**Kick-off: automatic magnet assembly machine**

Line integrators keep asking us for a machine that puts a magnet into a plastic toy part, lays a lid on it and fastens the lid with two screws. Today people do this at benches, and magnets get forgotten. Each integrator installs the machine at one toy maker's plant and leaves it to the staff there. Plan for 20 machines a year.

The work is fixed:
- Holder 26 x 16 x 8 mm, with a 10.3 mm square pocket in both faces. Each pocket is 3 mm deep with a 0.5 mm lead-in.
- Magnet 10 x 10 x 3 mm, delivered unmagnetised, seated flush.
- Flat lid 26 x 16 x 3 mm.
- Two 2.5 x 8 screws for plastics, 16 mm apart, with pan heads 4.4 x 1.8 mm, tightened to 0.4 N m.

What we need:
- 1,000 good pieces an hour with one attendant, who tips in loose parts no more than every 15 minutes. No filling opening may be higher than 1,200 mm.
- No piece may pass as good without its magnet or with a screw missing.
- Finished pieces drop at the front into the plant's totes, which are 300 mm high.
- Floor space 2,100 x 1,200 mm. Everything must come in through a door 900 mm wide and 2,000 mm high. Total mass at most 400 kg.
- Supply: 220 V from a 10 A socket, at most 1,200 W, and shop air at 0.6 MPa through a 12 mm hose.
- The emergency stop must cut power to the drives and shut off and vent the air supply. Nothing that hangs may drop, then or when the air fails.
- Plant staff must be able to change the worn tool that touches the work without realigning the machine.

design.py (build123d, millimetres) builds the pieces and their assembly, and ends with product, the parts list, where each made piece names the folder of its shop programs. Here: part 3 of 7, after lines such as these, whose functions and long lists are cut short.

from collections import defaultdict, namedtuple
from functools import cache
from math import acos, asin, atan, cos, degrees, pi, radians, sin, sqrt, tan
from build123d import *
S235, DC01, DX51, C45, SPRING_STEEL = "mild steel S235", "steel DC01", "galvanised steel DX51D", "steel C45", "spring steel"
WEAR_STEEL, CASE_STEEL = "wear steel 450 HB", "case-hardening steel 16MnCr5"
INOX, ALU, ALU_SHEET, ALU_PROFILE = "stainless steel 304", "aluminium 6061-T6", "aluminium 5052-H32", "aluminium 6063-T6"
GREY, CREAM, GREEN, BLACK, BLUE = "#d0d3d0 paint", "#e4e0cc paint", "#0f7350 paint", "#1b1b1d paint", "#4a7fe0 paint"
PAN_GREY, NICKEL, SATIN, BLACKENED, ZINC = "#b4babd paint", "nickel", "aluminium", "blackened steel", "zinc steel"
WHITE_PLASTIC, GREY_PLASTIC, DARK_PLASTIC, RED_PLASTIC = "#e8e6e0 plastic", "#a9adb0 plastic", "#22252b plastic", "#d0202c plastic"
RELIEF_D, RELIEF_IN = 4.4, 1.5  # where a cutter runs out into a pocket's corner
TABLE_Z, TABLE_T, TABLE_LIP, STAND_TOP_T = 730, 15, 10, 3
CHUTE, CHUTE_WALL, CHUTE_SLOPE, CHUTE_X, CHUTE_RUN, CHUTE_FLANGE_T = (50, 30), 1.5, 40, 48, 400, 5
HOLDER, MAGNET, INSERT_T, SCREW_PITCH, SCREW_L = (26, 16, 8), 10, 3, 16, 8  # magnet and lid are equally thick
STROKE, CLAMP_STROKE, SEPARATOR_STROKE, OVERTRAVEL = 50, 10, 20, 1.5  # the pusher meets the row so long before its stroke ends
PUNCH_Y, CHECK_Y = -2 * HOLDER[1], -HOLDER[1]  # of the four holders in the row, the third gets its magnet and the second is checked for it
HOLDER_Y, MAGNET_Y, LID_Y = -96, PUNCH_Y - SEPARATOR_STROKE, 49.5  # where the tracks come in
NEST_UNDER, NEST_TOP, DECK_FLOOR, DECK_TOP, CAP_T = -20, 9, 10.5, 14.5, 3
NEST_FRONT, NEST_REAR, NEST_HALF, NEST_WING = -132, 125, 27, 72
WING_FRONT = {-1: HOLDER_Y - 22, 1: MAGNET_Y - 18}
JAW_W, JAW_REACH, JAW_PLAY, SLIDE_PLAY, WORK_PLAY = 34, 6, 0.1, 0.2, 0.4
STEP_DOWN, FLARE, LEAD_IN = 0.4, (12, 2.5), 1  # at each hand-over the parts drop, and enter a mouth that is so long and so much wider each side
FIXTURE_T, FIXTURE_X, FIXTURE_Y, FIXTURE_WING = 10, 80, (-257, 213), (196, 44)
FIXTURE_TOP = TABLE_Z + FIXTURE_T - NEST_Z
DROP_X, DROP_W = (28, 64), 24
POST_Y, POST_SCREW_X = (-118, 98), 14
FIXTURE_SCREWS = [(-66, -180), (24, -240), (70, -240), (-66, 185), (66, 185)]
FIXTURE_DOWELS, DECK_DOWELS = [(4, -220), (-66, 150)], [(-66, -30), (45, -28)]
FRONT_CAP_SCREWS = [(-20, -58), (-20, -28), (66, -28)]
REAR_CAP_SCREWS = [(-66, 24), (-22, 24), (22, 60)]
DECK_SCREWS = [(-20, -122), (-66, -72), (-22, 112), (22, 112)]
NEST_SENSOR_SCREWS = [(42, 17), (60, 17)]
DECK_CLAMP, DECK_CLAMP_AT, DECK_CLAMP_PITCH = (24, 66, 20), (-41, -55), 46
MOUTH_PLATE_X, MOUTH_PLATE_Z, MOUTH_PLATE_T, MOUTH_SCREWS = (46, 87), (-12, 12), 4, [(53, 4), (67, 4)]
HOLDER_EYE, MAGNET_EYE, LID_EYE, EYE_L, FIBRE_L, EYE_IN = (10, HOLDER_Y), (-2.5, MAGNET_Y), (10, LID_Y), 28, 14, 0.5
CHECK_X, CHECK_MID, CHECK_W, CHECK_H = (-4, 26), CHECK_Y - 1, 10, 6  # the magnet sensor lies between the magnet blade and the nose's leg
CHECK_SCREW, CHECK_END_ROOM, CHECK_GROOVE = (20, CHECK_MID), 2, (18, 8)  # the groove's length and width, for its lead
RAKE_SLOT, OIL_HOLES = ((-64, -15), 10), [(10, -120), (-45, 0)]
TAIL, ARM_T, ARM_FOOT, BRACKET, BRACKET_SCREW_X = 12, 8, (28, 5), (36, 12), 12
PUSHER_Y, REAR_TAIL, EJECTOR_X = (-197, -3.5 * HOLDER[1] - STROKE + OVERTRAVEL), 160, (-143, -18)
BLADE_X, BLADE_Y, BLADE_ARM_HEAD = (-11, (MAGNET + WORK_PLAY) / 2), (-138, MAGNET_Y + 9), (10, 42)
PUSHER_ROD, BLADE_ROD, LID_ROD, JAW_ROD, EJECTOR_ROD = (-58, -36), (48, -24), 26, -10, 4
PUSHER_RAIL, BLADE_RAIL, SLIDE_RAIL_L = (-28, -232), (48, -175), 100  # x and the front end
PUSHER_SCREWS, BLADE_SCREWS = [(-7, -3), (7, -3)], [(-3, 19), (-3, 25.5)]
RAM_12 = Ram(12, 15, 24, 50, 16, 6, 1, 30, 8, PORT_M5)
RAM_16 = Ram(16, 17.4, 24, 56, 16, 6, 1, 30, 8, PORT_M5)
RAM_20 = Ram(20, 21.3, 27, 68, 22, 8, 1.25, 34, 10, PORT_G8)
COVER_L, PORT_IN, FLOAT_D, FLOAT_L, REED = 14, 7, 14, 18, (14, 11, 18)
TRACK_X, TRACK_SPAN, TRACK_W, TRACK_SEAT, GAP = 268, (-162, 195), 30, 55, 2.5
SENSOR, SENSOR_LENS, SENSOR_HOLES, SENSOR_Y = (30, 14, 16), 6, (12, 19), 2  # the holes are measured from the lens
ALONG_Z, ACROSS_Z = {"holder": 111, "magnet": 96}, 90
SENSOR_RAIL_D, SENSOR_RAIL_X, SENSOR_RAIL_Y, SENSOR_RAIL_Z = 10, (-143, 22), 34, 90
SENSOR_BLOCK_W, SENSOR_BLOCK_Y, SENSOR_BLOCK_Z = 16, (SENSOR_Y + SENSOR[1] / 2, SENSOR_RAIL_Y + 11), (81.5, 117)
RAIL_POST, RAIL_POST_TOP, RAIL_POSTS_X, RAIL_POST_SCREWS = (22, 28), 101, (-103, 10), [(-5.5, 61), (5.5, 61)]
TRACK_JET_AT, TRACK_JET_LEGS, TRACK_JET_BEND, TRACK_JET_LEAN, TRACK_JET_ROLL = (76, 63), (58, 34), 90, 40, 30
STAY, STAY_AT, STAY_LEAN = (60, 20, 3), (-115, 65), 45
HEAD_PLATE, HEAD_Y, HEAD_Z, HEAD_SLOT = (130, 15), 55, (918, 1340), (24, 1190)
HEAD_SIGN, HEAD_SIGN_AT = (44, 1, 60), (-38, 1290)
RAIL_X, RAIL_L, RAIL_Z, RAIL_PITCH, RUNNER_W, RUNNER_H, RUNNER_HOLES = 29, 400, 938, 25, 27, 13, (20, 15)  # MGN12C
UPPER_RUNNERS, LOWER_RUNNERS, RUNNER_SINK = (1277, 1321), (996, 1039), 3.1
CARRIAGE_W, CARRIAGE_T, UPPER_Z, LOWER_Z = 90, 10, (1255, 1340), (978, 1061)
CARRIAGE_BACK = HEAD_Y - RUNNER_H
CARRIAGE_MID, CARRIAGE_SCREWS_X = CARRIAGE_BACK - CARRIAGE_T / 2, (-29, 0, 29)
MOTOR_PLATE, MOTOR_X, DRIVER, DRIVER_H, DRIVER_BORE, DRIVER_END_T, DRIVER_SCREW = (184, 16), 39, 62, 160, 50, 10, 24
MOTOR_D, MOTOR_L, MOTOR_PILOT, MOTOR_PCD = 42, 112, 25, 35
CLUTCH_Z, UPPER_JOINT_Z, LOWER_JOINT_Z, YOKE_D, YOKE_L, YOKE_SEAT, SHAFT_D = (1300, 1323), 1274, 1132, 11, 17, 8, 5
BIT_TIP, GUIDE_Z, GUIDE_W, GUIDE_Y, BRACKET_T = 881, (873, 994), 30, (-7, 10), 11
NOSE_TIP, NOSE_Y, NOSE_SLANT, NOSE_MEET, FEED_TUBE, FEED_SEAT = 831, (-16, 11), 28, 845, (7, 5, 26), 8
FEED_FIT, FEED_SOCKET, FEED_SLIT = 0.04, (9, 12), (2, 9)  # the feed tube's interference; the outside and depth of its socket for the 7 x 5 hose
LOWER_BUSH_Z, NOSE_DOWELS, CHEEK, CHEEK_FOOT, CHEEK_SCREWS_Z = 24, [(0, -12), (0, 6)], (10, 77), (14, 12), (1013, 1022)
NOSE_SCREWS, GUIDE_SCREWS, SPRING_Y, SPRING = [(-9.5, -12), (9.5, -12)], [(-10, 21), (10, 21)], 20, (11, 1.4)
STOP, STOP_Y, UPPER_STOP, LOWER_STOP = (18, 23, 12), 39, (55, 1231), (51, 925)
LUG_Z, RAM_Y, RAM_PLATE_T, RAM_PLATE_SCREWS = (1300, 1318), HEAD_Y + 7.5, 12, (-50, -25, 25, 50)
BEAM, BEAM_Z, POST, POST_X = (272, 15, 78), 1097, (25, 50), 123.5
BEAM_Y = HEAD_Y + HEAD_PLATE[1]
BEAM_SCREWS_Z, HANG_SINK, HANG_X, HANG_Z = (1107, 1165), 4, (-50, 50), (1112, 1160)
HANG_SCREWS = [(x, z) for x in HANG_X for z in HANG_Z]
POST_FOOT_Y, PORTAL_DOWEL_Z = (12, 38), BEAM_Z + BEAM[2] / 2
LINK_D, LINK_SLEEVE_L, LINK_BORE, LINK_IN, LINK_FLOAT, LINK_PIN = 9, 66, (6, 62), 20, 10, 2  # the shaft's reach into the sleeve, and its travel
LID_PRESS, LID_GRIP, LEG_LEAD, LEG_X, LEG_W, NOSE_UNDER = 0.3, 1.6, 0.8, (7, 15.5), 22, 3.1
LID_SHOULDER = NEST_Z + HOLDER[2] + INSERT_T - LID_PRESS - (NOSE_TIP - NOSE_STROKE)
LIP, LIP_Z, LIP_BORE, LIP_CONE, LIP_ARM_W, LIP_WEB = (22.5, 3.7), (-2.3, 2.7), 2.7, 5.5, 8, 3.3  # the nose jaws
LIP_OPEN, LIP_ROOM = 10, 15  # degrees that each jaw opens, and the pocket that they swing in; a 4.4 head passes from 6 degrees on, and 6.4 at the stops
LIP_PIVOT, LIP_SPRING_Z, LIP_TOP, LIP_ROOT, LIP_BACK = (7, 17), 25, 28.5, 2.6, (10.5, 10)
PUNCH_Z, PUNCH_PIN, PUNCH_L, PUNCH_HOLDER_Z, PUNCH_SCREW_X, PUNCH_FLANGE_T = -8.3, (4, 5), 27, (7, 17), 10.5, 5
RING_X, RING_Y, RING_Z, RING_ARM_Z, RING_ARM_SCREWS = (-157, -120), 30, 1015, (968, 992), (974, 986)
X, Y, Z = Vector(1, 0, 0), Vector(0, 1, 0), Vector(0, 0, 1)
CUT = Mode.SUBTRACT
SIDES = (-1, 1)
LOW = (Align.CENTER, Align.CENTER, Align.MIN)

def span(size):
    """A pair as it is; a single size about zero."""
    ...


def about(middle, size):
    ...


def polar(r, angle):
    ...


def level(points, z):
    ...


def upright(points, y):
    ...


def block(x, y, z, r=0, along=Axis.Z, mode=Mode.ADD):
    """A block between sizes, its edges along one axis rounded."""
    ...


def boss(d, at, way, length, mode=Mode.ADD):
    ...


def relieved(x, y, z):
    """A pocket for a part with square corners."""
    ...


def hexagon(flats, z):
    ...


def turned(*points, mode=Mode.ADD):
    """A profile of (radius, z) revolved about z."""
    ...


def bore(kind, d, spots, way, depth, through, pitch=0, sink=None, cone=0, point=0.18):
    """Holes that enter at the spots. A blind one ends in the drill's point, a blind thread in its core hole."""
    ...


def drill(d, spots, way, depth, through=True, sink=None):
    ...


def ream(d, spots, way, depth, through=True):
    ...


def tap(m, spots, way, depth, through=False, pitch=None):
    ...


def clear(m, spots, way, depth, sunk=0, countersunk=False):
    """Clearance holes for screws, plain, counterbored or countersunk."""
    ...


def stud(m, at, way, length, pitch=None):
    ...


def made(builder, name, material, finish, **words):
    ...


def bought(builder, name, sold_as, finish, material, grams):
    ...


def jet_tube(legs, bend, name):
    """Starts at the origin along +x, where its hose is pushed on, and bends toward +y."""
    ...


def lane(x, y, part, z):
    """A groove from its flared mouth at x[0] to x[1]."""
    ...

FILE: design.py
@cache
def make_rail_post():
    """Screwed to the track's rear side."""
    w, t = RAIL_POST
    with BuildPart() as p:
        block(w, (TRACK_W / 2, TRACK_W / 2 + t), (TRACK_SEAT, RAIL_POST_TOP))
        chamfer(p.edges().filter_by(Axis.X).group_by(Axis.Z)[-1], 3)
        ream(SENSOR_RAIL_D, [(w / 2, SENSOR_RAIL_Y, SENSOR_RAIL_Z)], -X, w)
        tap(4, [(0, SENSOR_RAIL_Y, RAIL_POST_TOP)], -Z, RAIL_POST_TOP - SENSOR_RAIL_Z - 4, through=True)
        clear(4, upright(RAIL_POST_SCREWS, TRACK_W / 2), Y, t)
    return made(p, "Rail post", ALU, SATIN)


@cache
def make_sensor_rail():
    with BuildPart() as p:  # drawn bar h9
        boss(SENSOR_RAIL_D, (SENSOR_RAIL_X[0], 0, 0), X, SENSOR_RAIL_X[1] - SENSOR_RAIL_X[0])
    return made(p, "Sensor rail", ALU, SATIN)


@cache
def make_sensor_block():
    """Slides on the rail until its set screw is tight. A sensor lies along the track on its front, or across the track on either side."""
    w, (front, back) = SENSOR_BLOCK_W, SENSOR_BLOCK_Y
    with BuildPart() as p:
        block(w, SENSOR_BLOCK_Y, SENSOR_BLOCK_Z, r=2, along=Axis.X)
        ream(SENSOR_RAIL_D, [(w / 2, SENSOR_RAIL_Y, SENSOR_RAIL_Z)], -X, w)
        tap(4, [(0, back, SENSOR_RAIL_Z)], -Y, back - SENSOR_RAIL_Y - 4, through=True)
        tap(3, [(hole - sum(SENSOR_HOLES) / 2, front, z) for hole in SENSOR_HOLES for z in ALONG_Z.values()], Y, 8)
        tap(3, [(w / 2, SENSOR_Y + hole, ACROSS_Z) for hole in SENSOR_HOLES], -X, w, through=True)
    return made(p, "Sensor block", ALU, SATIN)


@cache
def make_track_jet():
    """Blows the parts along the end of the track, into the nest."""
    return jet_tube(TRACK_JET_LEGS, TRACK_JET_BEND, "Track jet")


@cache
def make_lead_stay():
    """Slants up beside the magnet track; the sensors' leads are tied to its eye."""
    length, w, t = STAY
    with BuildPart() as p:
        block(length, (0, t), w, r=2, along=Axis.Y)
        clear(4, [(0, 0, 0), (8 - length / 2, 0, 0)], Y, t)
    return made(p, "Lead stay", INOX, "stainless steel")


@cache
def make_track_sensor():
    """Lies along x with its lens under the origin, and its lead on top."""
    length, w, h = SENSOR
    with BuildPart() as p:
        block((-SENSOR_LENS, length - SENSOR_LENS), w, h, r=4, along=Axis.Y)
        chamfer(p.edges().filter_by(Axis.Y, reverse=True), 1)
        boss(4, (0.5, 0, -h / 2), -Z, 1)
        clear(3, [(x, -w / 2, 0) for x in SENSOR_HOLES], Y, w)
    return bought(p, "Track sensor", "photoelectric sensor 30 x 14 x 16 with background suppression, side view, 24 V NPN", "#e6d21e plastic", "PBT-GF30", 12)


def eye(length, name, sold_as, grams):
    """A threaded barrel that looks along -z from the origin."""
    with BuildPart() as p:
        stud(4, (0, 0, 0), Z, length)
    return bought(p, name, sold_as, NICKEL, "brass", grams)


@cache
def make_part_sensor():
    """Taught in its place. Over the lid's slide it is set dark-on: the black lid hides the bright floor."""
    return eye(EYE_L, "Part sensor", "diffuse photoelectric sensor M4 with teach-in, light-on or dark-on, 24 V NPN", 3)


@cache
def make_fibre_head():
    return eye(FIBRE_L, "Fibre head", "diffuse fibre-optic head M4", 1.5)


# ======================================================================== Fixture

def nest_outline(z):
    half, wing = NEST_HALF, NEST_WING
    inside = [(half, WING_FRONT[1]), (half, 24), (-half, LID_Y + 18), (-half, WING_FRONT[-1])]
    with BuildSketch(Plane.XY.offset(z[0])) as outline:
        Polygon((-half, NEST_FRONT), (half, NEST_FRONT), inside[0], (wing, inside[0][1]), (wing, inside[1][1]), inside[1], (half, NEST_REAR), (-half, NEST_REAR),
                inside[2], (-wing, inside[2][1]), (-wing, inside[3][1]), inside[3], align=None)
        fillet(outline.vertices().filter_by(lambda v: (v.X, v.Y) in inside), 7)
    extrude(outline.sketch, amount=z[1] - z[0])


POST_SPOTS = [(side * POST_SCREW_X, y) for y in POST_Y for side in SIDES]
POST_PINS = [(0, y) for y in POST_Y]
DECK_CLAMP_SCREWS = [(DECK_CLAMP_AT[0], y) for y in about(DECK_CLAMP_AT[1], DECK_CLAMP_PITCH)]
NEST_SCREWS = FRONT_CAP_SCREWS + REAR_CAP_SCREWS + DECK_SCREWS + DECK_CLAMP_SCREWS


def mouth_screws(out):
    return [(side * x, WING_FRONT[side] - out, z) for side in SIDES for x, z in MOUTH_SCREWS]


@cache
def make_nest():
    depth = (0, NEST_TOP)
    with BuildPart() as p:
        nest_outline((NEST_UNDER, NEST_TOP))
        block(HOLDER[0] + SLIDE_PLAY, (NEST_FRONT, 0), depth, mode=CUT)
        block(JAW_W + SLIDE_PLAY, (0, NEST_REAR), depth, mode=CUT)
        lane((-NEST_WING, 0), HOLDER_Y, HOLDER[1], depth)
        block((-NEST_WING, 0), HOLDER[1] + SLIDE_PLAY, depth, mode=CUT)
        block((0, DROP_X[0] + 10), HOLDER[1] + 2 * LEAD_IN, depth, mode=CUT)
        block(DROP_X, DROP_W, (NEST_UNDER, NEST_TOP), r=5.5, mode=CUT)
        tap(4, level(NEST_SCREWS, NEST_TOP), -Z, 12)
        tap(3, level(NEST_SENSOR_SCREWS + [CHECK_SCREW], NEST_TOP), -Z, 7)
        tap(4, mouth_screws(0), Y, 7)
        ream(4, level(DECK_DOWELS, NEST_TOP), -Z, 12, through=False)
        tap(6, level(POST_SPOTS, NEST_UNDER), Z, 11)
        ream(6, level(POST_PINS, NEST_UNDER), Z, 10, through=False)
    return made(p, "Nest", WEAR_STEEL, "steel")

@cache
def make_deck():
    depth, through, well = (DECK_FLOOR, DECK_TOP), (NEST_TOP, DECK_TOP), MAGNET + WORK_PLAY + SLIDE_PLAY
    with BuildPart() as p:
        nest_outline(through)
        block(about(sum(BLADE_X) / 2, BLADE_X[1] - BLADE_X[0] + SLIDE_PLAY), (NEST_FRONT - 5, CHECK_Y), depth, r=3.5, mode=CUT)
        lane((NEST_WING, 0), MAGNET_Y, MAGNET, depth)
        relieved(well, about(PUNCH_Y, well), through)  # guides the magnet down into its holder
        block(HOLDER[0] + SLIDE_PLAY, (0, NEST_REAR), depth, mode=CUT)
        lane((-NEST_WING, 0), LID_Y, HOLDER[1], depth)
        block((-LEG_X[0], DROP_X[1]), HOLDER[1] + 1, through, r=3.5, mode=CUT)
        block((-LEG_X[1], 0), HOLDER[1] + 1, through, mode=CUT)
        for side in SIDES:  # for the nose's legs
            block((side * (LEG_X[0] - 1), side * (LEG_X[1] + 1.5)), LEG_W + 2, through, r=2.5, mode=CUT)
        # The magnet sensor's slot keeps it from turning; it opens into the right leg's window, and runs on as a groove for the lead.
        block((CHECK_X[0] - CHECK_END_ROOM, CHECK_X[1] + CHECK_END_ROOM), about(CHECK_MID, CHECK_W + WORK_PLAY), through, r=2.5, mode=CUT)
        block((LEG_X[0] - 1, LEG_X[1] + 1.5), (CHECK_MID, 0), through, mode=CUT)
        block((CHECK_SCREW[0], CHECK_X[1] + CHECK_GROOVE[0]), about(CHECK_MID, CHECK_GROOVE[1]), depth, r=3.5, mode=CUT)
        block(RAKE_SLOT[0], about(HOLDER_Y, RAKE_SLOT[1]), through, r=4, mode=CUT)  # a stuck holder is raked out here
        clear(4, level(NEST_SCREWS, DECK_TOP), -Z, DECK_TOP - NEST_TOP)
        clear(3, level(NEST_SENSOR_SCREWS, DECK_TOP), -Z, DECK_TOP - NEST_TOP)
        drill(3.4, level(OIL_HOLES, DECK_TOP), -Z, DECK_TOP - NEST_TOP)  # the other slides are oiled where they lie open
        tap(4, level([HOLDER_EYE], DECK_TOP), -Z, DECK_TOP - NEST_TOP, through=True)
        ream(4, level(DECK_DOWELS, DECK_TOP), -Z, DECK_TOP - NEST_TOP)
    return made(p, "Deck", WEAR_STEEL, "steel")


def deck_cap(x, y, screws, eye):
    block(x, y, (0, CAP_T), r=2)
    clear(4, level(screws, 0), Z, CAP_T)
    tap(4, level([eye], CAP_T), -Z, CAP_T, through=True)


@cache
def make_front_cap():
    with BuildPart() as p:
        deck_cap((-NEST_HALF, NEST_WING), (WING_FRONT[1], BLADE_Y[1] + SEPARATOR_STROKE), FRONT_CAP_SCREWS, MAGNET_EYE)
        clear(8, [(0, PUNCH_Y, 0)], Z, CAP_T)
    return made(p, "Front cap", INOX, "stainless steel")


@cache
def make_rear_cap():
    with BuildPart() as p:
        deck_cap((-NEST_WING, NEST_HALF + 2), (NOSE_Y[1] + 2, LID_Y + 18), REAR_CAP_SCREWS, LID_EYE)
    return made(p, "Rear cap", INOX, "stainless steel")


@cache
def make_deck_clamp():
    """Holds the thin deck flat between the holders' lane and the ejector's."""
    w, length, h = DECK_CLAMP
    with BuildPart() as p:
        block(w, length, (0, h), r=2)
        clear(4, [(0, y, h) for y in span(DECK_CLAMP_PITCH)], -Z, h)
    return made(p, "Deck clamp", ALU, SATIN)


@cache
def make_mouth_plate():
    """On the front of a wing: it covers the gap between the wing and the shaking track."""
    with BuildPart() as p:
        block(MOUTH_PLATE_X, MOUTH_PLATE_T, MOUTH_PLATE_Z, r=2, along=Axis.Y)
        clear(4, upright(MOUTH_SCREWS, -MOUTH_PLATE_T / 2), Y, MOUTH_PLATE_T)
    return made(p, "Mouth plate", ALU_SHEET, SATIN)


@cache
def make_magnet_sensor():
    """Lies on the nest and reaches over the second holder. Its face, 5 from its end, is level with the deck's underside and looks down on the magnet."""
    with BuildPart() as p:
        block(CHECK_X, CHECK_W, (0, CHECK_H), r=0.5)
        clear(3, [(CHECK_SCREW[0], 0, 0)], Z, CHECK_H)
    return bought(p, "Magnet sensor", "flat inductive sensor 30 x 10 x 6, flush, range 3, 24 V NPN", DARK_PLASTIC, "PBT-GF30", 5)


@cache
def make_nest_sensor():
    """Looks down into the way out, and counts the finished pieces."""
    with BuildPart() as p:
        block((37, 65), (-3, 23), (0, 20), r=1.5)
        boss(7, (43, 2, 0), -Z, 1)
        clear(3, level(NEST_SENSOR_SCREWS, 0), Z, 20)
    return bought(p, "Nest sensor", "photoelectric sensor 28 x 26 x 20, 24 V NPN", "#a5403a plastic", "PBT-GF30", 12)


@cache
def make_nest_post():
    height = NEST_UNDER - FIXTURE_TOP
    with BuildPart() as p:
        block(2 * NEST_HALF, 25, (0, height))
        clear(6, [(side * POST_SCREW_X, 0, height) for side in SIDES], -Z, height)
        ream(6, [(0, 0, height)], -Z, height)
    return made(p, "Nest post", ALU, SATIN)


# Where each cylinder's shoulder lies on its bracket; the cylinder's +z is the way that it pushes.
PUSHER_SEAT = Vector(PUSHER_ROD[0], PUSHER_Y[0] - ARM_T - FLOAT_L - RAM_12.reach, PUSHER_ROD[1])
BLADE_SEAT = Vector(BLADE_ROD[0], BLADE_Y[0] - ARM_T - FLOAT_L - RAM_12.reach, BLADE_ROD[1])
LID_SEAT, JAW_SEAT = (Vector(0, REAR_TAIL + FLOAT_L + RAM_12.reach, z) for z in (LID_ROD, JAW_ROD))
EJECTOR_SEAT = Vector(EJECTOR_X[0] - FLOAT_L - RAM_12.reach, 0, EJECTOR_ROD)
BRACKET_PLACES = [Pos(seat.X, seat.Y, FIXTURE_TOP) * Rot(0, 0, turn) for seat, turn in ((PUSHER_SEAT, 0), (BLADE_SEAT, 0), (LID_SEAT, 180), (EJECTOR_SEAT, -90))]
BRACKET_FEET = [(side * BRACKET_SCREW_X, BRACKET[1] / 2, 0) for side in SIDES]
BRACKET_SPOTS = [tuple((place * Pos(foot)).position)[:2] for place in BRACKET_PLACES for foot in BRACKET_FEET]

SLIDE_RAIL_SPOTS = [(x, front + RAIL_PITCH * (k + 0.5)) for x, front in (PUSHER_RAIL, BLADE_RAIL) for k in range(SLIDE_RAIL_L // RAIL_PITCH)]


@cache
def make_fixture_base():
    with BuildPart() as p:
        with BuildSketch() as outline:
            with Locations((0, sum(FIXTURE_Y) / 2)):
                Rectangle(2 * FIXTURE_X, FIXTURE_Y[1] - FIXTURE_Y[0])
            Rectangle(*FIXTURE_WING, align=(Align.MAX, Align.CENTER))
            fillet(outline.vertices(), 5)
            with Locations((CHUTE_X, 0)):
                RectangleRounded(44, 32, 8, mode=CUT)
        extrude(amount=FIXTURE_T)
        clear(6, level(FIXTURE_SCREWS, 0), Z, FIXTURE_T)
        clear(6, level(POST_SPOTS, 0), Z, FIXTURE_T, countersunk=True)
        clear(5, level(BRACKET_SPOTS, 0), Z, FIXTURE_T, countersunk=True)
        tap(3, level(SLIDE_RAIL_SPOTS, FIXTURE_T), -Z, FIXTURE_T, through=True)
        ream(6, level(FIXTURE_DOWELS + POST_PINS, 0), Z, FIXTURE_T)
    return made(p, "Fixture base", S235, NICKEL)


def cylinder_bracket(name, *seats):
    heights = [seat.Z - FIXTURE_TOP for seat in seats]
    with BuildPart() as p:
        block(BRACKET[0], (0, BRACKET[1]), (0, max(heights) + 16))
        chamfer(p.edges().filter_by(Axis.Y).group_by(Axis.Z)[-1], 5)
        tap(RAM_16.nose, [(0, 0, z) for z in heights], Y, BRACKET[1], through=True, pitch=1.5)
        tap(5, BRACKET_FEET, Z, 11.5)
    return made(p, name, ALU, SATIN)


@cache
def make_pusher_bracket():
    return cylinder_bracket("Pusher bracket", PUSHER_SEAT)


@cache
def make_blade_bracket():
    return cylinder_bracket("Blade bracket", BLADE_SEAT)


@cache
def make_rear_bracket():
    return cylinder_bracket("Rear bracket", LID_SEAT, JAW_SEAT)


@cache
def make_ejector_bracket():
    return cylinder_bracket("Ejector bracket", EJECTOR_SEAT)


LOWER_SLIDE, UPPER_SLIDE = (0.05, NEST_TOP - 0.15), (DECK_FLOOR + 0.05, DECK_TOP - 0.15)


def bevel_nose(builder, axis, end):
    """Lead-ins on a slide's two front corners, which nudge the waiting parts back."""
    chamfer(builder.edges().filter_by(Axis.Z).group_by(axis)[end], LEAD_IN)


@cache
def make_holder_pusher():
    with BuildPart() as p:
        block(HOLDER[0], PUSHER_Y, LOWER_SLIDE)
        bevel_nose(p, Axis.Y, -1)
        block(HOLDER[0], (PUSHER_Y[0], PUSHER_Y[0] + TAIL), (-10, LOWER_SLIDE[1]))
        tap(4, upright(PUSHER_SCREWS, PUSHER_Y[0]), Y, 9.5)
    return made(p, "Holder pusher", CASE_STEEL, "steel")


@cache
def make_magnet_blade():
    """Takes a magnet in from the side, and carries it over the hole in the deck. It stays there until the punch has been and gone."""
    pocket = MAGNET + WORK_PLAY
    with BuildPart() as p:
        block(BLADE_X, BLADE_Y, UPPER_SLIDE)
        relieved((-pocket / 2, pocket), about(MAGNET_Y, pocket), UPPER_SLIDE)
        chamfer(p.edges().filter_by(Axis.Z).group_by(Axis.X)[-1].sort_by(Axis.Y)[1:3], LEAD_IN)
        block(BLADE_X, (BLADE_Y[0], BLADE_Y[0] + TAIL), (UPPER_SLIDE[0], 30))
        tap(3, upright(BLADE_SCREWS, BLADE_Y[0]), Y, 9)
    return made(p, "Magnet blade", CASE_STEEL, "steel")


@cache
def make_lid_blade():
    with BuildPart() as p:
        block(HOLDER[0], (STROKE + HOLDER[1] / 2, REAR_TAIL), UPPER_SLIDE)
        bevel_nose(p, Axis.Y, 0)
        block(HOLDER[0], (REAR_TAIL - TAIL, REAR_TAIL), (UPPER_SLIDE[0], LID_ROD + 8))
        tap(6, [(0, REAR_TAIL, LID_ROD)], -Y, TAIL, through=True)
    return made(p, "Lid blade", CASE_STEEL, "steel")


@cache
def make_clamp_jaw():
    """Closes first, to the end of its stroke, and is the holder's datum: the pusher's 57 N can't move its 100 N."""
    face, half = HOLDER[1] / 2 + CLAMP_STROKE, (HOLDER[0] + JAW_PLAY) / 2
    mouth, lid = face - JAW_REACH, (HOLDER[0] + 2 * WORK_PLAY, (0, face + WORK_PLAY))
    with BuildPart() as p:
        block(JAW_W, (mouth, REAR_TAIL), LOWER_SLIDE)
        block(JAW_W, (REAR_TAIL - TAIL, REAR_TAIL), (JAW_ROD - 8, LOWER_SLIDE[1]))
        with BuildSketch():  # takes the holder by its ends
            Polygon((-half - LEAD_IN, mouth), (half + LEAD_IN, mouth), (half, mouth + 2 * LEAD_IN), (half, face), (-half, face), (-half, mouth + 2 * LEAD_IN), align=None)
        extrude(amount=NEST_TOP, mode=CUT)
        relieved(*lid, (HOLDER[2] - 1, NEST_TOP))  # the lid drops in here
        for side in SIDES:
            boss(RELIEF_D, (side * (lid[0] / 2 - RELIEF_IN), lid[1][1] - RELIEF_IN, 0), Z, NEST_TOP, mode=CUT)
        tap(6, [(0, REAR_TAIL, JAW_ROD)], -Y, TAIL, through=True)
    return made(p, "Clamp jaw", CASE_STEEL, "steel")


@cache
def make_ejector():
    with BuildPart() as p:
        block(EJECTOR_X, HOLDER[1], LOWER_SLIDE)
        bevel_nose(p, Axis.X, -1)
        block((EJECTOR_X[0], EJECTOR_X[0] + TAIL), HOLDER[1], (LOWER_SLIDE[0] - 4, LOWER_SLIDE[1] + 4))
        tap(6, [(EJECTOR_X[0], 0, EJECTOR_ROD)], X, 10)
    return made(p, "Ejector", CASE_STEEL, "steel")


ARM_Z = FIXTURE_TOP + RUNNER_H


def foot_screws(rail, y, z):
    """Of an arm whose face is at y."""
    return [(rail[0] + i * RUNNER_HOLES[0] / 2, y - ARM_T / 2 + k * RUNNER_HOLES[1] / 2, z) for i in SIDES for k in SIDES]


def slide_arm(points, corners, rail, rod, m, screws, name):
    """Stands on a ball carriage, which takes the moment between cylinder and slide."""
    length, t = ARM_FOOT
    with BuildPart() as p:
        with BuildSketch(Plane.XZ) as outline:
            Polygon(*points, align=None)
            for corner in corners:
                fillet(outline.vertices().sort_by_distance(corner)[0], 4.2)
        extrude(amount=ARM_T, dir=-Y)
        block(about(rail[0], RUNNER_W), about(-ARM_T / 2, length), (ARM_Z, ARM_Z + t))
        tap(6, upright([rod], -ARM_T), Y, ARM_T, through=True)
        clear(m, upright(screws, -ARM_T), Y, ARM_T)
        clear(3, foot_screws(rail, 0, ARM_Z + t), -Z, t)
    return made(p, name, ALU, SATIN)


@cache
def make_pusher_arm():
    (x, z), (left, right) = PUSHER_ROD, about(PUSHER_RAIL[0], RUNNER_W)
    inside = [(right, -10), (left, z + 9)]
    return slide_arm([(x - 9, ARM_Z), (right, ARM_Z), inside[0], (13, -10), (13, 8), (left, 8), inside[1], (x - 9, z + 9)], inside,
                     PUSHER_RAIL, PUSHER_ROD, 4, PUSHER_SCREWS, "Pusher arm")


@cache
def make_blade_arm():
    (left, right), under, (step, top) = about(BLADE_RAIL[0], RUNNER_W), DECK_TOP + 1, BLADE_ARM_HEAD
    inside = [(left, under), (step, 30)]
    return slide_arm([(BLADE_X[0], under), inside[0], (left, ARM_Z), (right, ARM_Z), (right, top), (step, top), inside[1], (BLADE_X[0], 30)], inside,
                     BLADE_RAIL, BLADE_ROD, 3, BLADE_SCREWS, "Blade arm")


# ======================================================================== Portal and head; each piece's z starts at its own underside

@cache
def make_portal_post():
    height = BEAM_Z + BEAM[2] - TABLE_Z
    with BuildPart() as p:
        block(POST[0], (0, POST[1]), (0, height))
        tap(8, [(0, y, 0) for y in POST_FOOT_Y], Z, 18)
        tap(6, [(0, 0, z - TABLE_Z) for z in BEAM_SCREWS_Z], Y, 14)
        tap(4, [(0, 0, z - TABLE_Z) for z in RING_ARM_SCREWS], Y, 12)
        ream(6, [(0, POST[1] / 2, 0)], Z, 12, through=False)
        ream(6, [(0, 0, PORTAL_DOWEL_Z - TABLE_Z)], Y, 10, through=False)
    return made(p, "Portal post", ALU, SATIN)


@cache
def make_portal_beam():
    with BuildPart() as p:
        block(BEAM[0], (0, BEAM[1]), (0, BEAM[2]))
        clear(6, [(side * POST_X, 0, z - BEAM_Z) for side in SIDES for z in BEAM_SCREWS_Z], Y, BEAM[1], sunk=7)
        clear(6, [(x, BEAM[1], z - BEAM_Z) for x, z in HANG_SCREWS], -Y, BEAM[1], sunk=HANG_SINK)
        ream(6, [(side * POST_X, BEAM[1], PORTAL_DOWEL_Z - BEAM_Z) for side in SIDES], -Y, 10, through=False)
        ream(6, [(x, 0, PORTAL_DOWEL_Z - BEAM_Z) for x in HANG_X], Y, BEAM[1])  # through, to be reamed with the head plate
    return made(p, "Portal beam", ALU, SATIN)


RAIL_HOLES = [RAIL_PITCH / 2 + k * RAIL_PITCH for k in range(RAIL_L // RAIL_PITCH)]
RAIL_SCREWS = [(side * RAIL_X, RAIL_Z + z) for side in SIDES for z in RAIL_HOLES[::2]]
STOP_SCREWS = [(side * x + k * 4.5, z) for x, z in (UPPER_STOP, LOWER_STOP) for side in SIDES for k in SIDES]


def raised(points, y, z0):
    return [(x, y, z - z0) for x, z in points]


@cache
def make_head_plate():
    (w, t), (low, high) = HEAD_PLATE, HEAD_Z
    with BuildPart() as p:
        block(w, (0, t), (0, high - low))
        block(HEAD_SLOT[0], (0, t), (HEAD_SLOT[1] - low, high), r=8, along=Axis.Y, mode=CUT)  # for the cylinder's rod
        tap(3, raised(RAIL_SCREWS, 0, low), Y, 8)
        tap(6, raised(HANG_SCREWS, t, low), -Y, 11)
        ream(6, [(x, t, PORTAL_DOWEL_Z - low) for x in HANG_X], -Y, 10, through=False)
        clear(4, raised(STOP_SCREWS, t, low), -Y, t)
        tap(5, [(x, t / 2, high - low) for x in RAM_PLATE_SCREWS], -Z, 11)
    return made(p, "Head plate", ALU, "#cfccc2 paint")


@cache
def make_head_sign():
    """On the head plate's back, below the valves that hold the head."""
    w, t, h = HEAD_SIGN
    with BuildPart() as p:
        block(w, (0, t), h, r=3, along=Axis.Y)
    return bought(p, "Head sign", "self-adhesive sign 44 x 60: prop the head before you release its air", "#e6c619 plastic", "PVC", 4)


RAIL_NAME = "miniature ball rail MGN12, 400 long, with four MGN12C carriages"
SLIDE_RAIL_NAME = "miniature ball rail MGN12, 100 long, with one MGN12C carriage"


def ball_rail(length, name, sold_as):
    with BuildPart() as p:  # MGN12
        block(12, (-8, 0), (0, length))
        for side in SIDES:
            block(about(side * 6, 2), (-6.5, -4.5), (0, length), mode=CUT)
        drill(3.5, [(0, -8, z) for z in RAIL_HOLES if z < length], Y, 8, sink=(6, 4.5))
    return bought(p, name, sold_as, "steel", "steel", 0.65 * length)


@cache
def make_ball_rail():
    return ball_rail(RAIL_L, "Ball rail", RAIL_NAME)


@cache
def make_slide_rail():
    return ball_rail(SLIDE_RAIL_L, "Slide rail", SLIDE_RAIL_NAME)


def runner_screws(heights):
    return [(side * RAIL_X + i * RUNNER_HOLES[0] / 2, z + k * RUNNER_HOLES[1] / 2) for side in SIDES for z in heights for i in SIDES for k in SIDES]


def ball_carriage(name, sold_as):
    with BuildPart() as p:  # MGN12C
        block(RUNNER_W, (-RUNNER_H, -3), 22)
        block(RUNNER_W - 1, (-RUNNER_H + 0.5, -3), 34.7)
        block(12.1, (-8.05, 0), 40, mode=CUT)
        for side in SIDES:
            block(about(side * 6, 1.9), (-6.45, -4.55), 34.7)
        tap(3, [(i * RUNNER_HOLES[0] / 2, -RUNNER_H, k * RUNNER_HOLES[1] / 2) for i in SIDES for k in SIDES], Y, 3.5)
    return bought(p, name, sold_as, "steel", "steel", 34)


@cache
def make_ball_carriage():
    return ball_carriage("Ball carriage", RAIL_NAME)


@cache
def make_slide_carriage():
    return ball_carriage("Slide carriage", SLIDE_RAIL_NAME)


LUG_SCREWS = [(side * 5, sum(LUG_Z) / 2) for side in SIDES]


def carriage_plate(z, runners):
    block(CARRIAGE_W, (-CARRIAGE_T, 0), (0, z[1] - z[0]))
    clear(3, raised(runner_screws(runners), -CARRIAGE_T, z[0]), Y, CARRIAGE_T, sunk=RUNNER_SINK)


@cache
def make_upper_carriage():
    with BuildPart() as p:
        carriage_plate(UPPER_Z, UPPER_RUNNERS)
        clear(4, raised(LUG_SCREWS, -CARRIAGE_T, UPPER_Z[0]), Y, CARRIAGE_T, sunk=4.5)
        tap(4, [(x, -CARRIAGE_T / 2, UPPER_Z[1] - UPPER_Z[0]) for x in CARRIAGE_SCREWS_X], -Z, 11)
    return made(p, "Upper carriage", ALU, SATIN)


@cache
def make_lower_carriage():
    with BuildPart() as p:
        carriage_plate(LOWER_Z, LOWER_RUNNERS)
        tap(4, [(x, -CARRIAGE_T / 2, 0) for x in CARRIAGE_SCREWS_X], Z, 11)
        for side in SIDES:
            tap(3, [(side * CARRIAGE_W / 2, -CARRIAGE_T / 2, z - LOWER_Z[0]) for z in CHEEK_SCREWS_Z], -side * X, 7.5)
    return made(p, "Lower carriage", ALU, SATIN)


CHEEK_X, CHEEK_SCREW_Y = (CARRIAGE_W + CHEEK[0]) / 2, CHEEK_FOOT[0] + 7


@cache
def make_carriage_cheek():
    """Braces the nose bracket against the lower carriage, over a stop screw."""
    (t, height), (toe, foot), front = CHEEK, CHEEK_FOOT, CARRIAGE_BACK - CARRIAGE_T
    with BuildPart() as p:
        with BuildSketch(Plane.YZ) as outline:
            Polygon((toe, 0), (CARRIAGE_BACK, 0), (CARRIAGE_BACK, height), (front, height), (front, foot), (toe, foot), align=None)
            fillet(outline.vertices().sort_by_distance((front, foot))[0], 4.2)
        extrude(amount=t / 2, both=True)
        clear(3, [(t / 2, CARRIAGE_MID, z - LOWER_Z[0]) for z in CHEEK_SCREWS_Z], -X, t)
        clear(5, [(0, CHEEK_SCREW_Y, foot)], -Z, foot)
    return made(p, "Carriage cheek", ALU, SATIN)


@cache
def make_rod_lug():
    height = LUG_Z[1] - LUG_Z[0]
    with BuildPart() as p:
        block(HEAD_SLOT[0] - 4, (0, RAM_Y + 9 - CARRIAGE_BACK), (0, height))
        tap(RAM_20.rod, [(0, RAM_Y - CARRIAGE_BACK, height)], -Z, height, through=True, pitch=RAM_20.pitch)
        tap(4, raised(LUG_SCREWS, 0, LUG_Z[0]), Y, 9)
    return made(p, "Rod lug", S235, BLACKENED)


@cache
def make_cylinder_plate():
    """Bridges the head plate's slot and carries the cylinder."""
    with BuildPart() as p:
        block(HEAD_PLATE[0], 34, (0, RAM_PLATE_T))
        tap(RAM_20.nose, [(0, 0, RAM_PLATE_T)], -Z, RAM_PLATE_T, through=True, pitch=1.5)
        clear(5, [(x, 0, RAM_PLATE_T) for x in RAM_PLATE_SCREWS], -Z, RAM_PLATE_T, sunk=5.5)
    return made(p, "Cylinder plate", ALU, SATIN)


def stop_block(m, pitch, name):
    w, d, h = STOP
    with BuildPart() as p:
        block(w, (-d, 0), h)
        tap(m, [(0, STOP_Y - HEAD_Y, h / 2)], -Z, h, through=True, pitch=pitch)
        tap(4, [(side * 4.5, 0, 0) for side in SIDES], -Y, 7)
    return made(p, name, ALU, SATIN)


@cache
def make_absorber_block():
    return stop_block(8, 1, "Absorber block")


@cache
def make_stop_block():
    return stop_block(6, 1, "Stop block")


@cache
def make_shock_absorber():
    """Its cap is at z = 0."""
    with BuildPart() as p:  # drawn pushed home; its plunger stands 6 higher when free
        turned((0, 0), (3.4, 0), (3.4, -8), (1.5, -8), (1.5, -12), (0, -12))
        stud(8, (0, 0, -12), -Z, 48, pitch=1)
    return bought(p, "Shock absorber", "shock absorber M8 x 1, 3 N m a stroke", BLACKENED, "steel", 17)


@cache
def make_absorber_nut():
    with BuildPart() as p:
        hexagon(11, (0, 3))
        tap(8, [(0, 0, 0)], Z, 3, through=True, pitch=1)
    return bought(p, "Absorber nut", "locknut M8 x 1", ZINC, "steel", 1.5)


DRIVER_SCREWS = [(i * DRIVER_SCREW, k * DRIVER_SCREW) for i in SIDES for k in SIDES]
MOTOR_SCREWS = [polar(MOTOR_PCD / 2, angle) for angle in (0, 90, 180, 270)]


@cache
def make_motor_plate():
    w, t = MOTOR_PLATE
    with BuildPart() as p:
        block(w, (-DRIVER / 2 - 3, CARRIAGE_BACK + 2), (0, t))
        drill(24, [(side * MOTOR_X, 0, t) for side in SIDES], -Z, t)
        clear(4, [(side * MOTOR_X + x, y, 0) for side in SIDES for x, y in DRIVER_SCREWS], Z, t, sunk=2)
        clear(4, [(x, CARRIAGE_MID, t) for x in CARRIAGE_SCREWS_X], -Z, t, sunk=5)
        tap(6, [(0, SPRING_Y, 0)], Z, t, through=True)
    return made(p, "Motor plate", ALU, SATIN)


@cache
def make_driver_flange():
    with BuildPart() as p:
        block(DRIVER, DRIVER, (0, DRIVER_END_T), r=3)
        ream(MOTOR_PILOT, [(0, 0, 0)], Z, DRIVER_END_T)
        clear(4, level(DRIVER_SCREWS, 0), Z, DRIVER_END_T)
        clear(3, level(MOTOR_SCREWS, 0), Z, DRIVER_END_T, sunk=4)
    return made(p, "Driver flange", ALU, "#1d2438 paint")


@cache
def make_driver_housing():
    with BuildPart() as p:
        with BuildSketch():
            RectangleRounded(DRIVER, DRIVER, 3)
            with PolarLocations(DRIVER / 2, 4):  # two flutes in each side
                with Locations((0, -18), (0, 18)):
                    RectangleRounded(4, 4, 1, mode=CUT)
            Circle(DRIVER_BORE / 2, mode=CUT)
        extrude(amount=DRIVER_H)
        tap(4, level(DRIVER_SCREWS, 0), Z, 13)
        tap(4, level(DRIVER_SCREWS, DRIVER_H), -Z, 13)
    return made(p, "Driver housing", ALU_PROFILE, BLUE)


@cache
def make_driver_cap():
    with BuildPart() as p:
        block(DRIVER, DRIVER, (0, DRIVER_END_T), r=3)
        clear(4, level(DRIVER_SCREWS, DRIVER_END_T), -Z, DRIVER_END_T, sunk=4.5)
        tap(16, [(0, 0, DRIVER_END_T)], -Z, DRIVER_END_T, through=True, pitch=1.5)
    return made(p, "Driver cap", ALU, "#1d2438 paint")


SPINDLE_MOTOR = "brushless geared motor 42 mm, 24 V 75 W, 800 rpm, with Hall sensors"
MOTOR_Z = UPPER_Z[1] + MOTOR_PLATE[1] + DRIVER_END_T
MOTOR_SHAFT_L = MOTOR_Z - CLUTCH_Z[1] + 12


@cache
def make_spindle_motor():
    with BuildPart() as p:
        turned((0, -2), (MOTOR_PILOT / 2 - 0.02, -2), (MOTOR_PILOT / 2 - 0.02, 0), (MOTOR_D / 2, 0), (MOTOR_D / 2, 38), (MOTOR_D / 2 - 2, 38), (MOTOR_D / 2 - 2, 41),
               (MOTOR_D / 2, 41), (MOTOR_D / 2, MOTOR_L - 12), (MOTOR_D / 2 - 3, MOTOR_L), (0, MOTOR_L))
        boss(8.06, (0, 0, -2), Z, 30, mode=CUT)
        boss(20.2, (0, 0, 14), Z, 14, mode=CUT)
        tap(3, level(MOTOR_SCREWS, 0), Z, 7)
    return bought(p, "Spindle motor", SPINDLE_MOTOR, BLACKENED, "steel", 720)


@cache
def make_spindle_shaft():
    with BuildPart() as p:
        turned((0, -MOTOR_SHAFT_L), (3.5, -MOTOR_SHAFT_L), (4, 0.5 - MOTOR_SHAFT_L), (4, 14.05), (10, 14.05), (10, 27.95), (0, 27.95))
        block((3.5, 5), 8, (-MOTOR_SHAFT_L, 11 - MOTOR_SHAFT_L), mode=CUT)
    return bought(p, "Spindle shaft", SPINDLE_MOTOR, "steel", "steel", 60)


@cache
def make_slip_clutch():
    height, stub = CLUTCH_Z[1] - CLUTCH_Z[0], CLUTCH_Z[0] - UPPER_JOINT_Z - YOKE_SEAT
    with BuildPart() as p:
        turned((0, -stub), (SHAFT_D / 2, -stub), (SHAFT_D / 2, -9), (4.5, -9), (4.5, 0), (8, 0), (9.5, 3), (9.5, height), (4, height), (4, height - 12), (0, height - 12))
        block((FLAT_R, SHAFT_D), SHAFT_D, about(FLAT_IN - stub, 4), mode=CUT)
        tap(4, [(9.5, 0, height - 6)], -X, 7, through=True)
    return bought(p, "Slip clutch", "slip clutch 19 x 23, set from 0.2 to 1.2 N m", BLACKENED, "steel", 42)


JOINT_NAME = "universal joint 11 x 34, bore 5"
LINK_RUN, LINK_DROP = MOTOR_X - SCREW_PITCH / 2, UPPER_JOINT_Z - LOWER_JOINT_Z
LINK_L = sqrt(LINK_RUN ** 2 + LINK_DROP ** 2)
LINK_ANGLE = degrees(asin(LINK_RUN / LINK_L))
LINK_END, LINK_STEP, YOKE_SCREW_Z = LINK_L - 2 * YOKE_SEAT, YOKE_L - YOKE_SEAT + 1, 13
SLEEVE_L = LINK_SLEEVE_L + LINK_STEP
LINK_SHAFT_D, LINK_SHAFT_L, LINK_PIN_Z = LINK_BORE[0] - 0.04, LINK_END - SLEEVE_L + LINK_IN, 6  # the pin from the sleeve's mouth
LINK_SPRING, LINK_SPRING_L, LINK_SPRING_FREE, LINK_SPRING_COILS = (5.6, 0.9), LINK_BORE[1] - LINK_IN, 50, 28  # 2.3 N/mm: a bit presses with 18 to 37 N
FLAT_R, FLAT_IN = 1.5, YOKE_SCREW_Z - YOKE_SEAT  # where a yoke's set screw seats: from the axis, and from the shaft's end


@cache
def make_joint_yoke():
    """The joint's middle is the origin; the ears lie along y and the hub along +z."""
    with BuildPart() as p:
        boss(YOKE_D, (0, 0, -2.6), Z, YOKE_L + 2.6)
        block(YOKE_D, 6.4, (-3, 5), mode=CUT)
        for side in SIDES:
            block((side * 2.2, side * YOKE_D), YOKE_D, (-3, 5), mode=CUT)
        boss(2.56, (0, -YOKE_D / 2, 0), Y, YOKE_D, mode=CUT)
        boss(SHAFT_D, (0, 0, YOKE_SEAT), Z, YOKE_L, mode=CUT)
        tap(3, [(YOKE_D / 2, 0, YOKE_SCREW_Z)], -X, 4, through=True)
    return bought(p, "Joint yoke", JOINT_NAME, BLACKENED, "steel", 7)


@cache
def make_joint_cross():
    with BuildPart() as p:
        Box(6, 6, 4)
        chamfer(p.edges().filter_by(Axis.Z), 1)
        boss(2.5, (-5, 0, 0), X, 10)
        boss(2.5, (0, -5, 0), Y, 10)
    return bought(p, "Joint cross", JOINT_NAME, "steel", "steel", 1.5)


def spigot(d):
    """The profile of a link's end, from the axis out to its diameter."""
    r = SHAFT_D / 2 - 0.01
    return [(0, 0), (r - 0.4, 0), (r, 0.4), (r, LINK_STEP), (d / 2, LINK_STEP)]


def dimple(z):
    """For a yoke's set screw."""
    bore("drill", 3.2, [(0, 0.01 - SHAFT_D / 2, z)], Y, 0.7, False, point=0.3)


@cache
def make_link_sleeve():
    """The link's upper half, from its mouth. The shaft slides in it against a spring, greased, and a pin in the slot turns it."""
    with BuildPart() as p:
        turned((0, 0), (LINK_D / 2 - 0.3, 0), (LINK_D / 2, 0.3), *[(r, SLEEVE_L - z) for r, z in reversed(spigot(LINK_D))])
        ream(LINK_BORE[0], [(0, 0, 0)], Z, LINK_BORE[1], through=False)
        with BuildSketch(Plane.XZ):
            with Locations((0, LINK_PIN_Z + LINK_FLOAT / 2)):
                SlotOverall(LINK_FLOAT + LINK_PIN, LINK_PIN + 0.1, rotation=90)
        extrude(amount=LINK_D, both=True, mode=CUT)
        dimple(SLEEVE_L - FLAT_IN)
    return made(p, "Link sleeve", C45, BLACKENED)


@cache
def make_link_shaft():
    r = LINK_SHAFT_D / 2
    with BuildPart() as p:
        turned(*spigot(LINK_SHAFT_D), (r, LINK_SHAFT_L - 0.3), (r - 0.3, LINK_SHAFT_L), (0, LINK_SHAFT_L))
        ream(LINK_PIN, [(0, -r, LINK_SHAFT_L - LINK_IN + LINK_PIN_Z)], Y, LINK_SHAFT_D)
        dimple(FLAT_IN)
    return made(p, "Link shaft", C45, "steel")


def coil_spring(size, length, name):
    outer, wire = size
    with BuildPart() as p:  # the coils are drawn as a sleeve
        turned((outer / 2 - wire, 0), (outer / 2, 0), (outer / 2, length), (outer / 2 - wire, length))
    return made(p, name, SPRING_STEEL, "steel")


@cache
def make_link_spring():
    return coil_spring(LINK_SPRING, LINK_SPRING_L, "Link spring")


@cache
def make_driver_bit():
    length = LOWER_JOINT_Z - YOKE_SEAT - BIT_TIP
    with BuildPart() as p:
        turned((0, 0), (0.4, 0), (1.25, 1.9), (1.25, 12), (SHAFT_D / 2 - 0.02, 15), (SHAFT_D / 2 - 0.02, length), (0, length))
        with GridLocations(2.6, 2.6, 2, 2):  # the cross
            Box(2, 2, 5, align=LOW, mode=CUT)
        block((FLAT_R, SHAFT_D), SHAFT_D, about(length - FLAT_IN, 4), mode=CUT)
    return bought(p, "Driver bit", "screwdriver bit PH1, 5 x 243, tip 2.5 x 12, with clamping flat", "steel", "steel", 35)


BITS = [(side * SCREW_PITCH / 2, 0) for side in SIDES]
BRACKET_Z = LOWER_Z[0] - BRACKET_T


@cache
def make_nose_bracket():
    with BuildPart() as p:
        block(2 * LOWER_STOP[0] + 10, (GUIDE_Y[1], CARRIAGE_BACK + 2), (0, BRACKET_T))
        clear(4, [(x, CARRIAGE_MID, 0) for x in CARRIAGE_SCREWS_X], Z, BRACKET_T, sunk=4.5)
        tap(4, level(GUIDE_SCREWS, BRACKET_T), -Z, BRACKET_T, through=True)
        tap(5, [(side * CHEEK_X, CHEEK_SCREW_Y, BRACKET_T) for side in SIDES], -Z, BRACKET_T, through=True)
        drill(6.6, [(0, SPRING_Y, BRACKET_T)], -Z, BRACKET_T)
    return made(p, "Nose bracket", ALU, SATIN)


@cache
def make_bit_guide():
    """Its screws are tightened once, with the nose's legs on a gauge in the clamp. All that comes off for service goes back on dowels."""
    height, foot = GUIDE_Z[1] - GUIDE_Z[0], LOWER_Z[0] - GUIDE_Z[0]
    with BuildPart() as p:
        block(GUIDE_W, GUIDE_Y, (0, height))
        block(GUIDE_W, (GUIDE_Y[1], CARRIAGE_BACK - CARRIAGE_T - 1), (foot, height))
        block(GUIDE_W, (GUIDE_Y[0] - 1, GUIDE_Y[0]), (foot - BRACKET_T, height))
        block(GUIDE_W, (NOSE_Y[0], GUIDE_Y[0]), (0, 4))
        ream(8, level(BITS, height), -Z, 14, through=False)
        ream(8, level(BITS, 0), Z, LOWER_BUSH_Z + 12, through=False)
        ream(3, level(NOSE_DOWELS[:1], 0), Z, 4)
        ream(3, level(NOSE_DOWELS[1:], 0), Z, 6, through=False)
        drill(6.5, level(BITS, height), -Z, height / 2 + 2, through=False)
        drill(7, level(BITS, 0), Z, height / 2 + 2, through=False)
        clear(4, level(GUIDE_SCREWS, height), -Z, height - foot)
        drill(6.6, [(0, SPRING_Y, height)], -Z, height - foot)
        clear(3, level(NOSE_SCREWS, 0), Z, 4)
    return made(p, "Bit guide", ALU, "#b9b3a6 paint")


@cache
def make_bit_bush():
    with BuildPart() as p:
        turned((2.52, 0), (3.6, 0), (4.02, 0.6), (4.02, 10), (5.5, 10), (5.5, 11.5), (2.52, 11.5))
    return bought(p, "Bit bush", "sintered bronze flanged bush 5 x 8 x 10", "bronze", "bronze", 3)


@cache
def make_lower_bush():
    with BuildPart() as p:
        turned((2.52, 0), (4.02, 0), (4.02, 9.4), (3.6, 10), (2.52, 10))
    return bought(p, "Lower bush", "sintered bronze bush 5 x 8 x 10", "bronze", "bronze", 2)


def feed_way(side):
    """Up a screw's way in the nose, from where it meets the bit's."""
    return Vector(side * sin(radians(NOSE_SLANT)), 0, cos(radians(NOSE_SLANT)))


def feed_mouth(side):
    return Vector(side * SCREW_PITCH / 2, 0, NOSE_MEET - NOSE_TIP) + feed_way(side) * 27


NOSE_BORE, NOSE_FLAT, PIVOT_D = 5.2, (19, (14.5, 20)), 4
LID_SEAT_SIZE = (HOLDER[0] + SLIDE_PLAY, HOLDER[1] + SLIDE_PLAY)

PUNCH_SCREWS = [(side * PUNCH_SCREW_X, sum(PUNCH_HOLDER_Z) / 2) for side in SIDES]
LIP_SPRING, LIP_SPRING_FREE, LIP_SPRING_COILS = (5, 0.5), 11.5, 5  # 1.4 N/mm: each jaw closes with 2 N, and is wide open at 3.5 N
LIP_SPRING_L = 2 * (LIP_WEB + (LIP_SPRING_Z - LIP_SPRING[0] / 2 - LIP_PIVOT[1]) * tan(radians(LIP_OPEN)))


@cache
def make_nose():
    height, mouth, across = GUIDE_Z[0] - NOSE_TIP, feed_mouth(1), Vector(polar(1, -NOSE_SLANT))
    outer, inner = (Vector(mouth.X, mouth.Z) + across * k for k in (8, (mouth.Z - height) / sin(radians(NOSE_SLANT))))
    low, (flat, flat_z), slot = LID_SHOULDER - LID_GRIP, NOSE_FLAT, LIP_ARM_W + 2 * SLIDE_PLAY
    half = [(LEG_X[1], low), (LEG_X[1], 6.5), (flat, flat_z[0]), (flat, flat_z[1]), (outer.X, outer.Y), (inner.X, inner.Y)]
    with BuildPart() as p:
        with BuildSketch(Plane.XZ.offset(-NOSE_Y[1])) as outline:
            Polygon(*half, *[(-x, z) for x, z in reversed(half)], align=None)
            fillet(outline.vertices().filter_by(lambda v: v.Y in (half[1][1], half[3][1])), 6.5)
        extrude(amount=NOSE_Y[1] - NOSE_Y[0])
        block(2 * LEG_X[1], (NOSE_Y[0], -LEG_W / 2), (low, NOSE_UNDER), mode=CUT)
        block(2 * LEG_X[0], NOSE_Y, (low, NOSE_UNDER), mode=CUT)
        block(LIP[0] + 1.5, LIP_ROOM, (low, NOSE_UNDER), r=2.1, mode=CUT)
        block(*LID_SEAT_SIZE, (low, LID_SHOULDER), mode=CUT)
        with GridLocations(*[size - 2 * RELIEF_IN for size in LID_SEAT_SIZE], 2, 2), Locations((0, 0, low)):
            Cylinder(RELIEF_D / 2, NOSE_UNDER - low, align=LOW, mode=CUT)
        with BuildSketch(Plane.XY.offset(low)):  # the lid's lead-in
            RectangleRounded(*[size + 2 * LEG_LEAD for size in LID_SEAT_SIZE], LEG_LEAD + 0.7)
        extrude(amount=LEG_LEAD, taper=45, mode=CUT)
        block(slot, NOSE_Y, (low, LIP_Z[1] + LIP_ROOT + 0.3), mode=CUT)
        for y, side in zip(NOSE_Y, SIDES):  # a slot for each jaw, down to the web that stops it
            block(slot, (side * LIP_WEB, y), (low, LIP_TOP + 4), r=3.5, along=Axis.Y, mode=CUT)
        drill(NOSE_BORE, level(BITS, height), -Z, height - NOSE_UNDER)
        drill(NOSE_BORE, [(0, -LIP_WEB, LIP_SPRING_Z)], Y, 2 * LIP_WEB)
        tap(3, level(NOSE_SCREWS, height), -Z, 8)
        ream(3, level(NOSE_DOWELS, height), -Z, 6, through=False)
        tap(3, upright(PUNCH_SCREWS, NOSE_Y[0]), Y, 8)
        for side in SIDES:
            drill(FEED_TUBE[1], [feed_mouth(side)], -feed_way(side), 26, through=False)
            ream(FEED_TUBE[0], [feed_mouth(side)], -feed_way(side), FEED_SEAT + 1, through=False)
        ream(PIVOT_D, [(flat, side * LIP_PIVOT[0], LIP_PIVOT[1]) for side in SIDES], -X, 2 * flat)
    return made(p, "Nose", WEAR_STEEL, BLACKENED)


@cache
def make_nose_jaw():
    """One of a pair that holds both screws by their shanks, with their tips in the lid, until the bits push the heads through."""
    (y, z), (low, high), gap = LIP_PIVOT, LIP_Z, 0.05
    tail = LIP_WEB + (LIP_TOP - z) * tan(radians(LIP_OPEN))
    with BuildPart() as p:
        with BuildSketch(Plane.YZ) as outline:
            Polygon((gap, low), (LIP[1], low), LIP_BACK, (LIP_BACK[0], LIP_TOP), (tail, LIP_TOP), (LIP_WEB, z), (LIP_WEB, high), (gap, high), align=None)
            fillet(outline.vertices().sort_by_distance((LIP_WEB, high))[0], LIP_ROOT)
            chamfer(outline.vertices().sort_by_distance((tail, LIP_TOP))[0], LEAD_IN)
        extrude(amount=LIP_ARM_W / 2, both=True)
        block(LIP[0], (gap, LIP[1]), LIP_Z)
        bore("drill", LIP_BORE, level(BITS, high), -Z, high - low, True, cone=LIP_CONE)
        drill(PIVOT_D + 0.2, [(LIP_ARM_W / 2, y, z)], -X, LIP_ARM_W)
    return made(p, "Nose jaw", "tool steel O1", BLACKENED)


@cache
def make_jaw_spring():
    return coil_spring(LIP_SPRING, LIP_SPRING_L, "Jaw spring")


@cache
def make_punch_holder():
    """On the nose's front, in the nose's coordinates."""
    face, back = NOSE_Y[0], NOSE_Y[0] - PUNCH_FLANGE_T
    with BuildPart() as p:
        with BuildSketch(Plane.XY.offset(PUNCH_HOLDER_Z[0])) as outline:
            with Locations((0, (face + back) / 2)):
                Rectangle(2 * PUNCH_SCREW_X + 7, PUNCH_FLANGE_T)
            with Locations((0, (back + PUNCH_Y) / 2)):
                Rectangle(10, back - PUNCH_Y)
            with Locations((0, PUNCH_Y)):
                Circle(7)
            fillet(outline.vertices().filter_by(lambda v: abs(v.X) < 6), 2.5)
        extrude(amount=PUNCH_HOLDER_Z[1] - PUNCH_HOLDER_Z[0])
        tap(8, [(0, PUNCH_Y, PUNCH_HOLDER_Z[1])], -Z, PUNCH_HOLDER_Z[1] - PUNCH_HOLDER_Z[0], through=True)
        clear(3, upright(PUNCH_SCREWS, face), -Y, PUNCH_FLANGE_T)
    return made(p, "Punch holder", ALU, SATIN)


@cache
def make_magnet_punch():
    """Comes down with the nose and presses the magnet home; its tip is the origin, and gives 1.3 on a seated magnet."""
    d, travel = PUNCH_PIN
    with BuildPart() as p:
        turned((0, 0), (d / 2 - 0.5, 0), (d / 2, 0.5), (d / 2, travel), (0, travel))
        stud(8, (0, 0, travel), Z, PUNCH_L)
        block(1.2, 8, (travel + PUNCH_L - 1.5, travel + PUNCH_L), mode=CUT)
    return bought(p, "Magnet punch", "spring plunger M8 x 27, pin 4, travel 5, 4 to 10 N", BLACKENED, "steel", 7)


@cache
def make_feed_tube():
    outer, inner, length = FEED_TUBE
    r, collar, (slit, deep) = (outer + FEED_FIT) / 2, FEED_SOCKET[0] / 2, FEED_SLIT
    with BuildPart() as p:  # the hose is pushed in, so that the bore runs on without a step, and a clip draws the slit socket onto it
        turned((0, 0), (r - 0.3, 0), (r, 0.6), (r, FEED_SEAT), (collar, FEED_SEAT), (collar, length - 0.3), (collar - 0.3, length), (0, length))
        drill(outer, [(0, 0, length)], -Z, FEED_SOCKET[1], through=False)
        drill(inner, [(0, 0, length)], -Z, length)
        block(slit, 2 * collar, (length - deep, length), mode=CUT)
    return made(p, "Feed tube", "stainless steel 303", "stainless steel")


@cache
def make_hose_clip():
    """In the feed tube's coordinates; its screw lies toward +y."""
    r, z = FEED_SOCKET[0] / 2, (FEED_TUBE[2] - 6.5, FEED_TUBE[2] - 0.5)
    with BuildPart() as p:
        boss(2 * r + 1.2, (0, 0, z[0]), Z, z[1] - z[0])
        block(6, (0, r + 6), z)
        boss(5, (3, r + 3.2, sum(z) / 2), X, 2.5)
        boss(2 * r, (0, 0, z[0]), Z, z[1] - z[0], mode=CUT)
    return bought(p, "Hose clip", "mini screw hose clip 7 to 9", ZINC, "steel", 3)


SPRING_L = UPPER_Z[1] - GUIDE_Z[1]
SPRING_FREE, SPRING_COILS = 400, 150  # 0.3 N/mm: 16 N on the nose at rest, 32 N at the end of the stroke
ROD_Z, ROD_THREAD = (BRACKET_Z - 14, UPPER_Z[1] + 14), 18


@cache
def make_nose_spring():
    return coil_spring(SPRING, SPRING_L, "Nose spring")


@cache
def make_spring_rod():
    length = ROD_Z[1] - ROD_Z[0]
    with BuildPart() as p:
        boss(6, (0, 0, 0), Z, length)
        stud(6, (0, 0, 0), Z, ROD_THREAD)
        stud(6, (0, 0, length), -Z, ROD_THREAD)
    return made(p, "Spring rod", S235, BLACKENED)


RING_SCREWS = [(side * 11, sum(RING_ARM_Z) / 2 - RING_Z) for side in SIDES]


@cache
def make_ring_arm():
    """Stands out from the left post and carries both ring sensors."""
    height, reach = RING_ARM_Z[1] - RING_ARM_Z[0], BEAM_Y + BEAM[1] - RING_Y
    with BuildPart() as p:
        block((RING_X[0] + POST_X - 18, RING_X[1] + POST_X + 18), (0, 12), (0, height))
        block(14, (0, reach), (0, height))
        clear(4, [(0, 0, z - RING_ARM_Z[0]) for z in RING_ARM_SCREWS], Y, reach, sunk=15)
        tap(3, [(x + POST_X + u, 0, height / 2) for x in RING_X for u, _ in RING_SCREWS], Y, 8)
    return made(p, "Ring arm", ALU, SATIN)


@cache
def make_ring_sensor():
    with BuildPart() as p:
        block(35, (-18, 0), (-47, 13))
        chamfer(p.edges().filter_by(Axis.Y).group_by(Axis.Z)[-1], 9)
        chamfer(p.edges().filter_by(Axis.Y).group_by(Axis.Z)[0], 3)
        boss(20, (0, 0, 0), -Y, 18, mode=CUT)
        boss(4, (0, -18, -41), -Y, 1)  # pilot lamp
        clear(3, upright(RING_SCREWS, -18), Y, 18, sunk=4)
    return bought(p, "Ring sensor", "inductive ring sensor, bore 10, 24 V NPN", "#d9561f plastic", "PA6", 35)


@cache
def make_ring_coil():
    with BuildPart() as p:
        boss(20, (0, 0, 0), -Y, 19)
        boss(10.5, (0, 0, 0), -Y, 19, mode=CUT)
    return bought(p, "Ring coil", "inductive ring sensor, bore 10, 24 V NPN", DARK_PLASTIC, "PA6", 10)
